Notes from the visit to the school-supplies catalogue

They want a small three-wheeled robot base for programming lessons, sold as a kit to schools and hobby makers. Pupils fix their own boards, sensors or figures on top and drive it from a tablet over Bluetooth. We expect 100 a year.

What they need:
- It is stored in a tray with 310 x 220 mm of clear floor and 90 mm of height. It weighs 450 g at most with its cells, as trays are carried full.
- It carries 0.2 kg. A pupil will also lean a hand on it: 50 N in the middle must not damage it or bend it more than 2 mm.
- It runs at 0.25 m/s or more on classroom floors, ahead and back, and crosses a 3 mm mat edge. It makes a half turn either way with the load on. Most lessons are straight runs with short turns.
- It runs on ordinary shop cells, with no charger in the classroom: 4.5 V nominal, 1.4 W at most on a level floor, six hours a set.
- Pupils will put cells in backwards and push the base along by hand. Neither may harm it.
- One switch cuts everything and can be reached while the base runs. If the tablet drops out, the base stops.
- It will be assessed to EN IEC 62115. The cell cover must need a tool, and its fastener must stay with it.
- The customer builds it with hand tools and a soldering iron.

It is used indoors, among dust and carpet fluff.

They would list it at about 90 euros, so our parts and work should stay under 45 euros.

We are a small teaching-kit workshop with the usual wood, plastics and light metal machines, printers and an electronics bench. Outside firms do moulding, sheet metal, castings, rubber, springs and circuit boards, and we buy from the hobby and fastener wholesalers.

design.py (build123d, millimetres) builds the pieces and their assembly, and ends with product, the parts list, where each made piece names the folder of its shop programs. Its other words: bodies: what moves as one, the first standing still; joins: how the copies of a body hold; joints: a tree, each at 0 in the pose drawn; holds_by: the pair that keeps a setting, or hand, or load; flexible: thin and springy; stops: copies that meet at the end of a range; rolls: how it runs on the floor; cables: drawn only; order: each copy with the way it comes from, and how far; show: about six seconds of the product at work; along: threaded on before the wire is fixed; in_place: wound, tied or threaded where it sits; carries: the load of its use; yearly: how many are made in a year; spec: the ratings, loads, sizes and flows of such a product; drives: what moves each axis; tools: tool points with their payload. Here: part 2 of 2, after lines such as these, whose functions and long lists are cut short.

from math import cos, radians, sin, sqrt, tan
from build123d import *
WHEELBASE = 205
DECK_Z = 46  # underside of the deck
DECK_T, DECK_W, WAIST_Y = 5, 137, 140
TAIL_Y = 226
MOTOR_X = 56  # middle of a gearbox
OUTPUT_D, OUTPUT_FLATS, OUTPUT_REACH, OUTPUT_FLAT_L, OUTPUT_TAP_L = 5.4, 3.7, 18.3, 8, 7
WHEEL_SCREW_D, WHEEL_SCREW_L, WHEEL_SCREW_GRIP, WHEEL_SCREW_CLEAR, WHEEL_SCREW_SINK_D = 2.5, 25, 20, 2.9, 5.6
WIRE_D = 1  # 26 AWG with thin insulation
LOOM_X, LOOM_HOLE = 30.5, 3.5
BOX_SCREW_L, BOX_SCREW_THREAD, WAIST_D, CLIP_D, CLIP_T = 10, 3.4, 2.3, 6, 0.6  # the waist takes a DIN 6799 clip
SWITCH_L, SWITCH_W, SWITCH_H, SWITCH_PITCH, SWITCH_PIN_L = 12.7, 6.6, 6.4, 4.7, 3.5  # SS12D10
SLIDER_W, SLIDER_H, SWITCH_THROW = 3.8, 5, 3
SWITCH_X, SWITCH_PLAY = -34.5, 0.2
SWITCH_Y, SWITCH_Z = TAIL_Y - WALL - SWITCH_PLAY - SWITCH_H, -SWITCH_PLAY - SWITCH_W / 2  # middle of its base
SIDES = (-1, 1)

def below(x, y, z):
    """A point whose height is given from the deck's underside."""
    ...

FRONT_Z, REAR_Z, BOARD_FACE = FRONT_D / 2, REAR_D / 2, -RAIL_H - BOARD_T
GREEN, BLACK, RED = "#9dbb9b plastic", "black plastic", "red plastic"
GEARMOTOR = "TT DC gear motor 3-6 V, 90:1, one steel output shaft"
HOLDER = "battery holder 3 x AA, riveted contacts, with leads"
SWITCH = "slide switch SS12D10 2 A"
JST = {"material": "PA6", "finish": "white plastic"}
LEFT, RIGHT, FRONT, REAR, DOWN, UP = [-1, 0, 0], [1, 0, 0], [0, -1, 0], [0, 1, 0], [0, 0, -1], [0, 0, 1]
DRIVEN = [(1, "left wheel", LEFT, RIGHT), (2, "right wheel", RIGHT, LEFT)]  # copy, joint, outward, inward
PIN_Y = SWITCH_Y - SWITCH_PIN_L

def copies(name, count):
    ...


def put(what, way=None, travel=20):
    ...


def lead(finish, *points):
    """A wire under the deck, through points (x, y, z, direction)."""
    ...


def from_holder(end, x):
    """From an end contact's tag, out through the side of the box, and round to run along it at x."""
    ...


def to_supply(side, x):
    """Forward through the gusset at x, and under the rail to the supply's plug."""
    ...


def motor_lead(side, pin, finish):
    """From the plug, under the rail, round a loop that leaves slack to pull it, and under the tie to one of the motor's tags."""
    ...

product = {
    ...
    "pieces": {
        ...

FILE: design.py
        "Gearbox motor": {"bought": GEARMOTOR, "material": "steel", "finish": "zinc steel", "grams": 17},
        "Gearbox output": {"bought": GEARMOTOR, "material": "steel", "finish": "steel", "grams": 6,
                           "threads": [{"male": False, "d": WHEEL_SCREW_D, "pitch": 0.45, "from": [OUTPUT_REACH, 0, 0], "to": [OUTPUT_REACH - OUTPUT_TAP_L, 0, 0]}]},
        "Capacitor": {"bought": "ceramic capacitor 100 nF 50 V", "material": "ceramic", "finish": "#c8862c plastic", "grams": 0.2},
        "Cell holder": {"bought": HOLDER, "material": "ABS", "finish": BLACK, "grams": 8},
        "Bridge contact": {"bought": HOLDER, "material": "brass C260", "finish": "nickel", "grams": 0.7},
        "End contact": {"bought": HOLDER, "material": "brass C260", "finish": "nickel", "grams": 0.3},
        "Cell spring": {"bought": HOLDER, "material": "spring steel", "finish": "nickel", "grams": 0.2},
        "Ribbon": {"bought": "polyester ribbon 10 mm", "material": "fabric", "finish": "red fabric", "flexible": True, "grams": 0.1},
        "Switch body": {"bought": SWITCH, "material": "steel", "finish": "zinc steel", "grams": 1.4},
        "Switch slider": {"bought": SWITCH, "material": "PA6", "finish": BLACK, "grams": 0.2},
        "Motor socket": {"bought": "JST PH socket S2B-PH-K 2 A", **JST, "grams": 0.2},
        "Motor plug": {"bought": "JST PH plug PHR-2 2 A", **JST, "grams": 0.1},
        "Supply socket": {"bought": "JST PH socket S3B-PH-K 2 A", **JST, "grams": 0.3},
        "Supply plug": {"bought": "JST PH plug PHR-3 2 A", **JST, "grams": 0.1},
        "Cell": {"bought": "CELL AA", "grams": 23},
        "Deck bolt": {"bought": "ISO7045 M2x16"},
        "Deck nut": {"bought": "ISO4032 M2"},  # with threadlocker
        "Motor screw": {"bought": "ISO7045 M3x25"},
        "Motor nut": {"bought": "ISO10511 M3"},
        "Wheel screw": {"bought": "ISO7045 M2.5x25"},  # with a nylon locking patch
        "Insert": {"bought": "INSERT M3x4"},
        "Box screw": {"bought": "captive pan-head screw M3x10, waisted", "material": "stainless steel 304", "finish": "stainless steel", "grams": 0.8,
                      "threads": [{"male": True, "d": 3, "pitch": 0.5, "from": [0, 0, BOX_SCREW_THREAD - BOX_SCREW_L], "to": [0, 0, -BOX_SCREW_L]}]},
        "Screw clip": {"bought": "DIN6799 2.3"},
    },
    "bodies": {
        "frame": ["Deck-1"],
        "front wheel": ["Front hub-1", "Front tyre-1", "Front tread-1", "Bush-1", "Bush-2"],
        **{wheel: [f"{name}-{k}" for name in ("Gearbox output", "Rear hub", "Rear tyre", "Wheel screw")] for k, wheel, _, _ in DRIVEN},
        "slider": ["Switch slider-1"],
    },
    "joins": [
        *[[f"Front tie-{k + 1}", piece, "tie"] for k in range(4) for piece in ("Deck-1", f"Front block-{k // 2 + 1}")],
        *[[f"{tie}-{k}", piece, "tie"] for tie in ("Rear tie", "Barrel tie") for k in (1, 2) for piece in ("Deck-1", f"Gearbox-{k}")],
        *[[f"Wing tie-{k}", piece, "tie"] for k in (1, 2) for piece in ("Deck-1", "Housing-1")],
        *[[f"Motor tie-{k}", f"Gearbox motor-{k}", "tie"] for k in (1, 2)],
        *[[f"Bush-{k}", "Front hub-1", "press"] for k in (1, 2)],
        # The tyres are drawn at their free size and stretched on by hand, the front one over contact cement
        ["Front tyre-1", "Front hub-1", "press"], ["Front tread-1", "Front tyre-1", "glue"], *[[f"Rear tyre-{k}", f"Rear hub-{k}", "press"] for k in (1, 2)],
        ["Insert-1", "Housing-1", "press"],  # knurled, and melted in with a hot tip
        ["Screw clip-1", "Box screw-1", "snap"],
        ["Ribbon-1", "Cell holder-1", "glue"],  # at its left end only
        *[[socket, "Switch board-1", "solder"] for socket in (*copies("Motor socket", 2), "Supply socket-1")],
        *[[f"Capacitor-{k}", f"Gearbox motor-{k}", "solder"] for k in (1, 2)],
        # Each plug has a friction lock, which the fingers pull apart
        *[[f"Motor plug-{k}", f"Motor socket-{k}", "press"] for k in (1, 2)], ["Supply plug-1", "Supply socket-1", "press"],
    ],
    "joints": [
        {"name": "front wheel", "type": "hinge", "on": "frame", "moves": "front wheel", "at": [0, 0, FRONT_Z], "axis": RIGHT},
        *[{"name": wheel, "type": "hinge", "on": "frame", "moves": wheel, "at": [outward[0] * MOTOR_X, WHEELBASE, REAR_Z], "axis": RIGHT} for _, wheel, outward, _ in DRIVEN],
        {"name": "switch", "type": "slide", "on": "frame", "moves": "slider", "at": below(SWITCH_X, TAIL_Y, SWITCH_Z), "axis": RIGHT,
         "range": [0, SWITCH_THROW], "holds_by": ["Switch slider-1", "Switch body-1"]},
    ],
    "stops": [{"joint": "switch", "at": end, "between": ["Switch slider-1", "Switch body-1"]} for end in (0, SWITCH_THROW)],
    # At 4.5 V each output runs free at 90 rpm on 0.09 A, and would stall at 0.1 N m on 0.8 A; the bridge's 0.6 A limit leaves 0.07 N m.
    # A level floor asks 0.005 N m of each, at 80 rpm or 0.28 m/s.
    # It steers by the difference of its rear wheels, and the front tyre slides sideways; the cells lie over the rear axle, so that tyre
    # bears under a quarter of the weight. If its band gripped like bare foam, at 0.8, a turn would ask 0.03 N m of each drive, and for its few seconds 0.05 N m with the payload.
    "drives": [{"joint": wheel, "by": [f"Gearbox-{k}", f"Gearbox output-{k}"], "rated": 0.035, "peak": 0.07, "speed": 480, "brake": False} for k, wheel, _, _ in DRIVEN],
    "rolls": {"along": FRONT, "wheels": [["front wheel", "Front tread-1"], ["left wheel", "Rear tyre-1"], ["right wheel", "Rear tyre-2"]]},
    # Motor rail: three LR6 cells, 4.5 V; 0.26 A on a level floor, 1.2 A at most. Plus runs by the first lead to the slide switch at the tail,
    #   which is the stop and cuts everything, and by the second to socket J1, the fuse F1 against shorts and the reverse guard Q1; the third is minus.
    #   Pushed by hand with the switch off, the motors feed this rail; the suppressor D2 then holds it under 8 V, and U3 bears 16 V.
    # Logic rail: 3 V, 15 mA, from the regulator U3 for the controller U1
    # Left motor: bridge A of U2, socket J2, the fourth and fifth lead. Right motor: bridge B, socket J3, the last two. Leads, plugs and switch bear 2 A.
    # Stall: each bridge holds its motor to 0.6 A. U1 reads both shunts and shuts off a motor that takes more than its rated 0.34 A for 5 s;
    #   stalled on spent cells it still takes 0.42 A. The bridges sleep at switch-on and whenever the link is lost.
    "cables": [
        lead(RED, *from_holder(-1, SWITCH_X + SWITCH_PITCH), (SWITCH_X + SWITCH_PITCH, PIN_Y, SWITCH_Z, REAR)),
        lead(RED, (SWITCH_X, PIN_Y, SWITCH_Z, FRONT), *to_supply(-1, -LOOM_X - 0.7 * WIRE_D)),
        lead(BLACK, *from_holder(1, LOOM_X), *to_supply(1, LOOM_X)),
        *[motor_lead(side, pin, finish) for side in SIDES for pin, finish in ((-1, RED), (1, BLACK))],
    ],
    "order": [
        put("Deck-1"),
        {"group": "front wheel", "steps": [put("Front hub-1"), put("Bush-1", LEFT), put("Bush-2", RIGHT), put("Front tyre-1", RIGHT, 30), put("Front tread-1", RIGHT, 30)]},
        {"group": "front end", "steps": [put("Front block-1"), put("Front axle-1", RIGHT), put("Spacer-1", RIGHT, 45), put("@front wheel", RIGHT, 45),
                                         put("Spacer-2", RIGHT), put("Front block-2", RIGHT)]},
        put("@front end", DOWN, 45),
        {"put": copies("Front tie", 4), "in_place": "threaded"},  # the hand holds the front end together until these are tight
        *[{"group": f"gearmotor {k}", "steps": [put([f"Gearbox-{k}", f"Gearbox motor-{k}", f"Gearbox output-{k}"]), put(f"Capacitor-{k}", inward),
                                                {"put": [f"Motor tie-{k}"], "in_place": "tied"}]} for k, _, _, inward in DRIVEN],  # over the leads, once they are soldered
        {"group": "board", "steps": [put("Switch board-1"), put([*copies("Motor socket", 2), "Supply socket-1"], DOWN)]},
        {"group": "drive", "steps": [
            put("Housing-1"), put("Insert-1", DOWN),
            *[step for k, _, outward, inward in DRIVEN for step in (
                put(f"@gearmotor {k}", outward, 30), put([f"Motor nut-{2 * k - 1}", f"Motor nut-{2 * k}"], inward, 8),
                put([f"Motor screw-{2 * k - 1}", f"Motor screw-{2 * k}"], outward, 30))],
            # The leads are threaded through the gussets, then soldered to the switch and clicked into their plug.
            put(["Cell holder-1", *copies("Bridge contact", 2), *copies("End contact", 2), *copies("Cell spring", 3)], UP),
            put(["Switch body-1", "Switch slider-1"], UP)]},
        put("@drive", DOWN, 30), put("@board", DOWN), put(copies("Deck bolt", 2), UP, 30), put(copies("Deck nut", 2), DOWN),
        {"put": copies("Rear tie", 2) + copies("Barrel tie", 2) + copies("Wing tie", 2), "in_place": "threaded"},
        put([*copies("Motor plug", 2), "Supply plug-1"], REAR, 8),
        *[step for k, wheel, outward, _ in DRIVEN for step in (
            {"group": wheel, "steps": [put(f"Rear hub-{k}"), put(f"Rear tyre-{k}", outward, 30)]}, put(f"@{wheel}", outward), put(f"Wheel screw-{k}", outward, 30))],
        put("Ribbon-1", DOWN),
        put(copies("Cell", 3), DOWN),  # each goes in tilted, minus first against its spring
        put("Lid-1", FRONT, 62), put("Box screw-1", DOWN), put("Screw clip-1", FRONT, 10),
    ],
    "show": [
        {"move": {"switch": SWITCH_THROW}, "seconds": 0.6},
        {"move": {"roll": 500}, "seconds": 3},
        {"move": {"roll": 200}, "seconds": 2},
        {"move": {"switch": 0}, "seconds": 0.6},
    ],
    "tools": [{"on": "Deck-1", "at": [0, WAIST_Y, DECK_Z + DECK_T], "payload_kg": 0.2}],
    "carries": [{"on": ["Deck-1"], "newtons": 2}],
    "spec": {"grams": 330, "volts": 4.5, "watts": 1.4, "run_hours": 6},
}
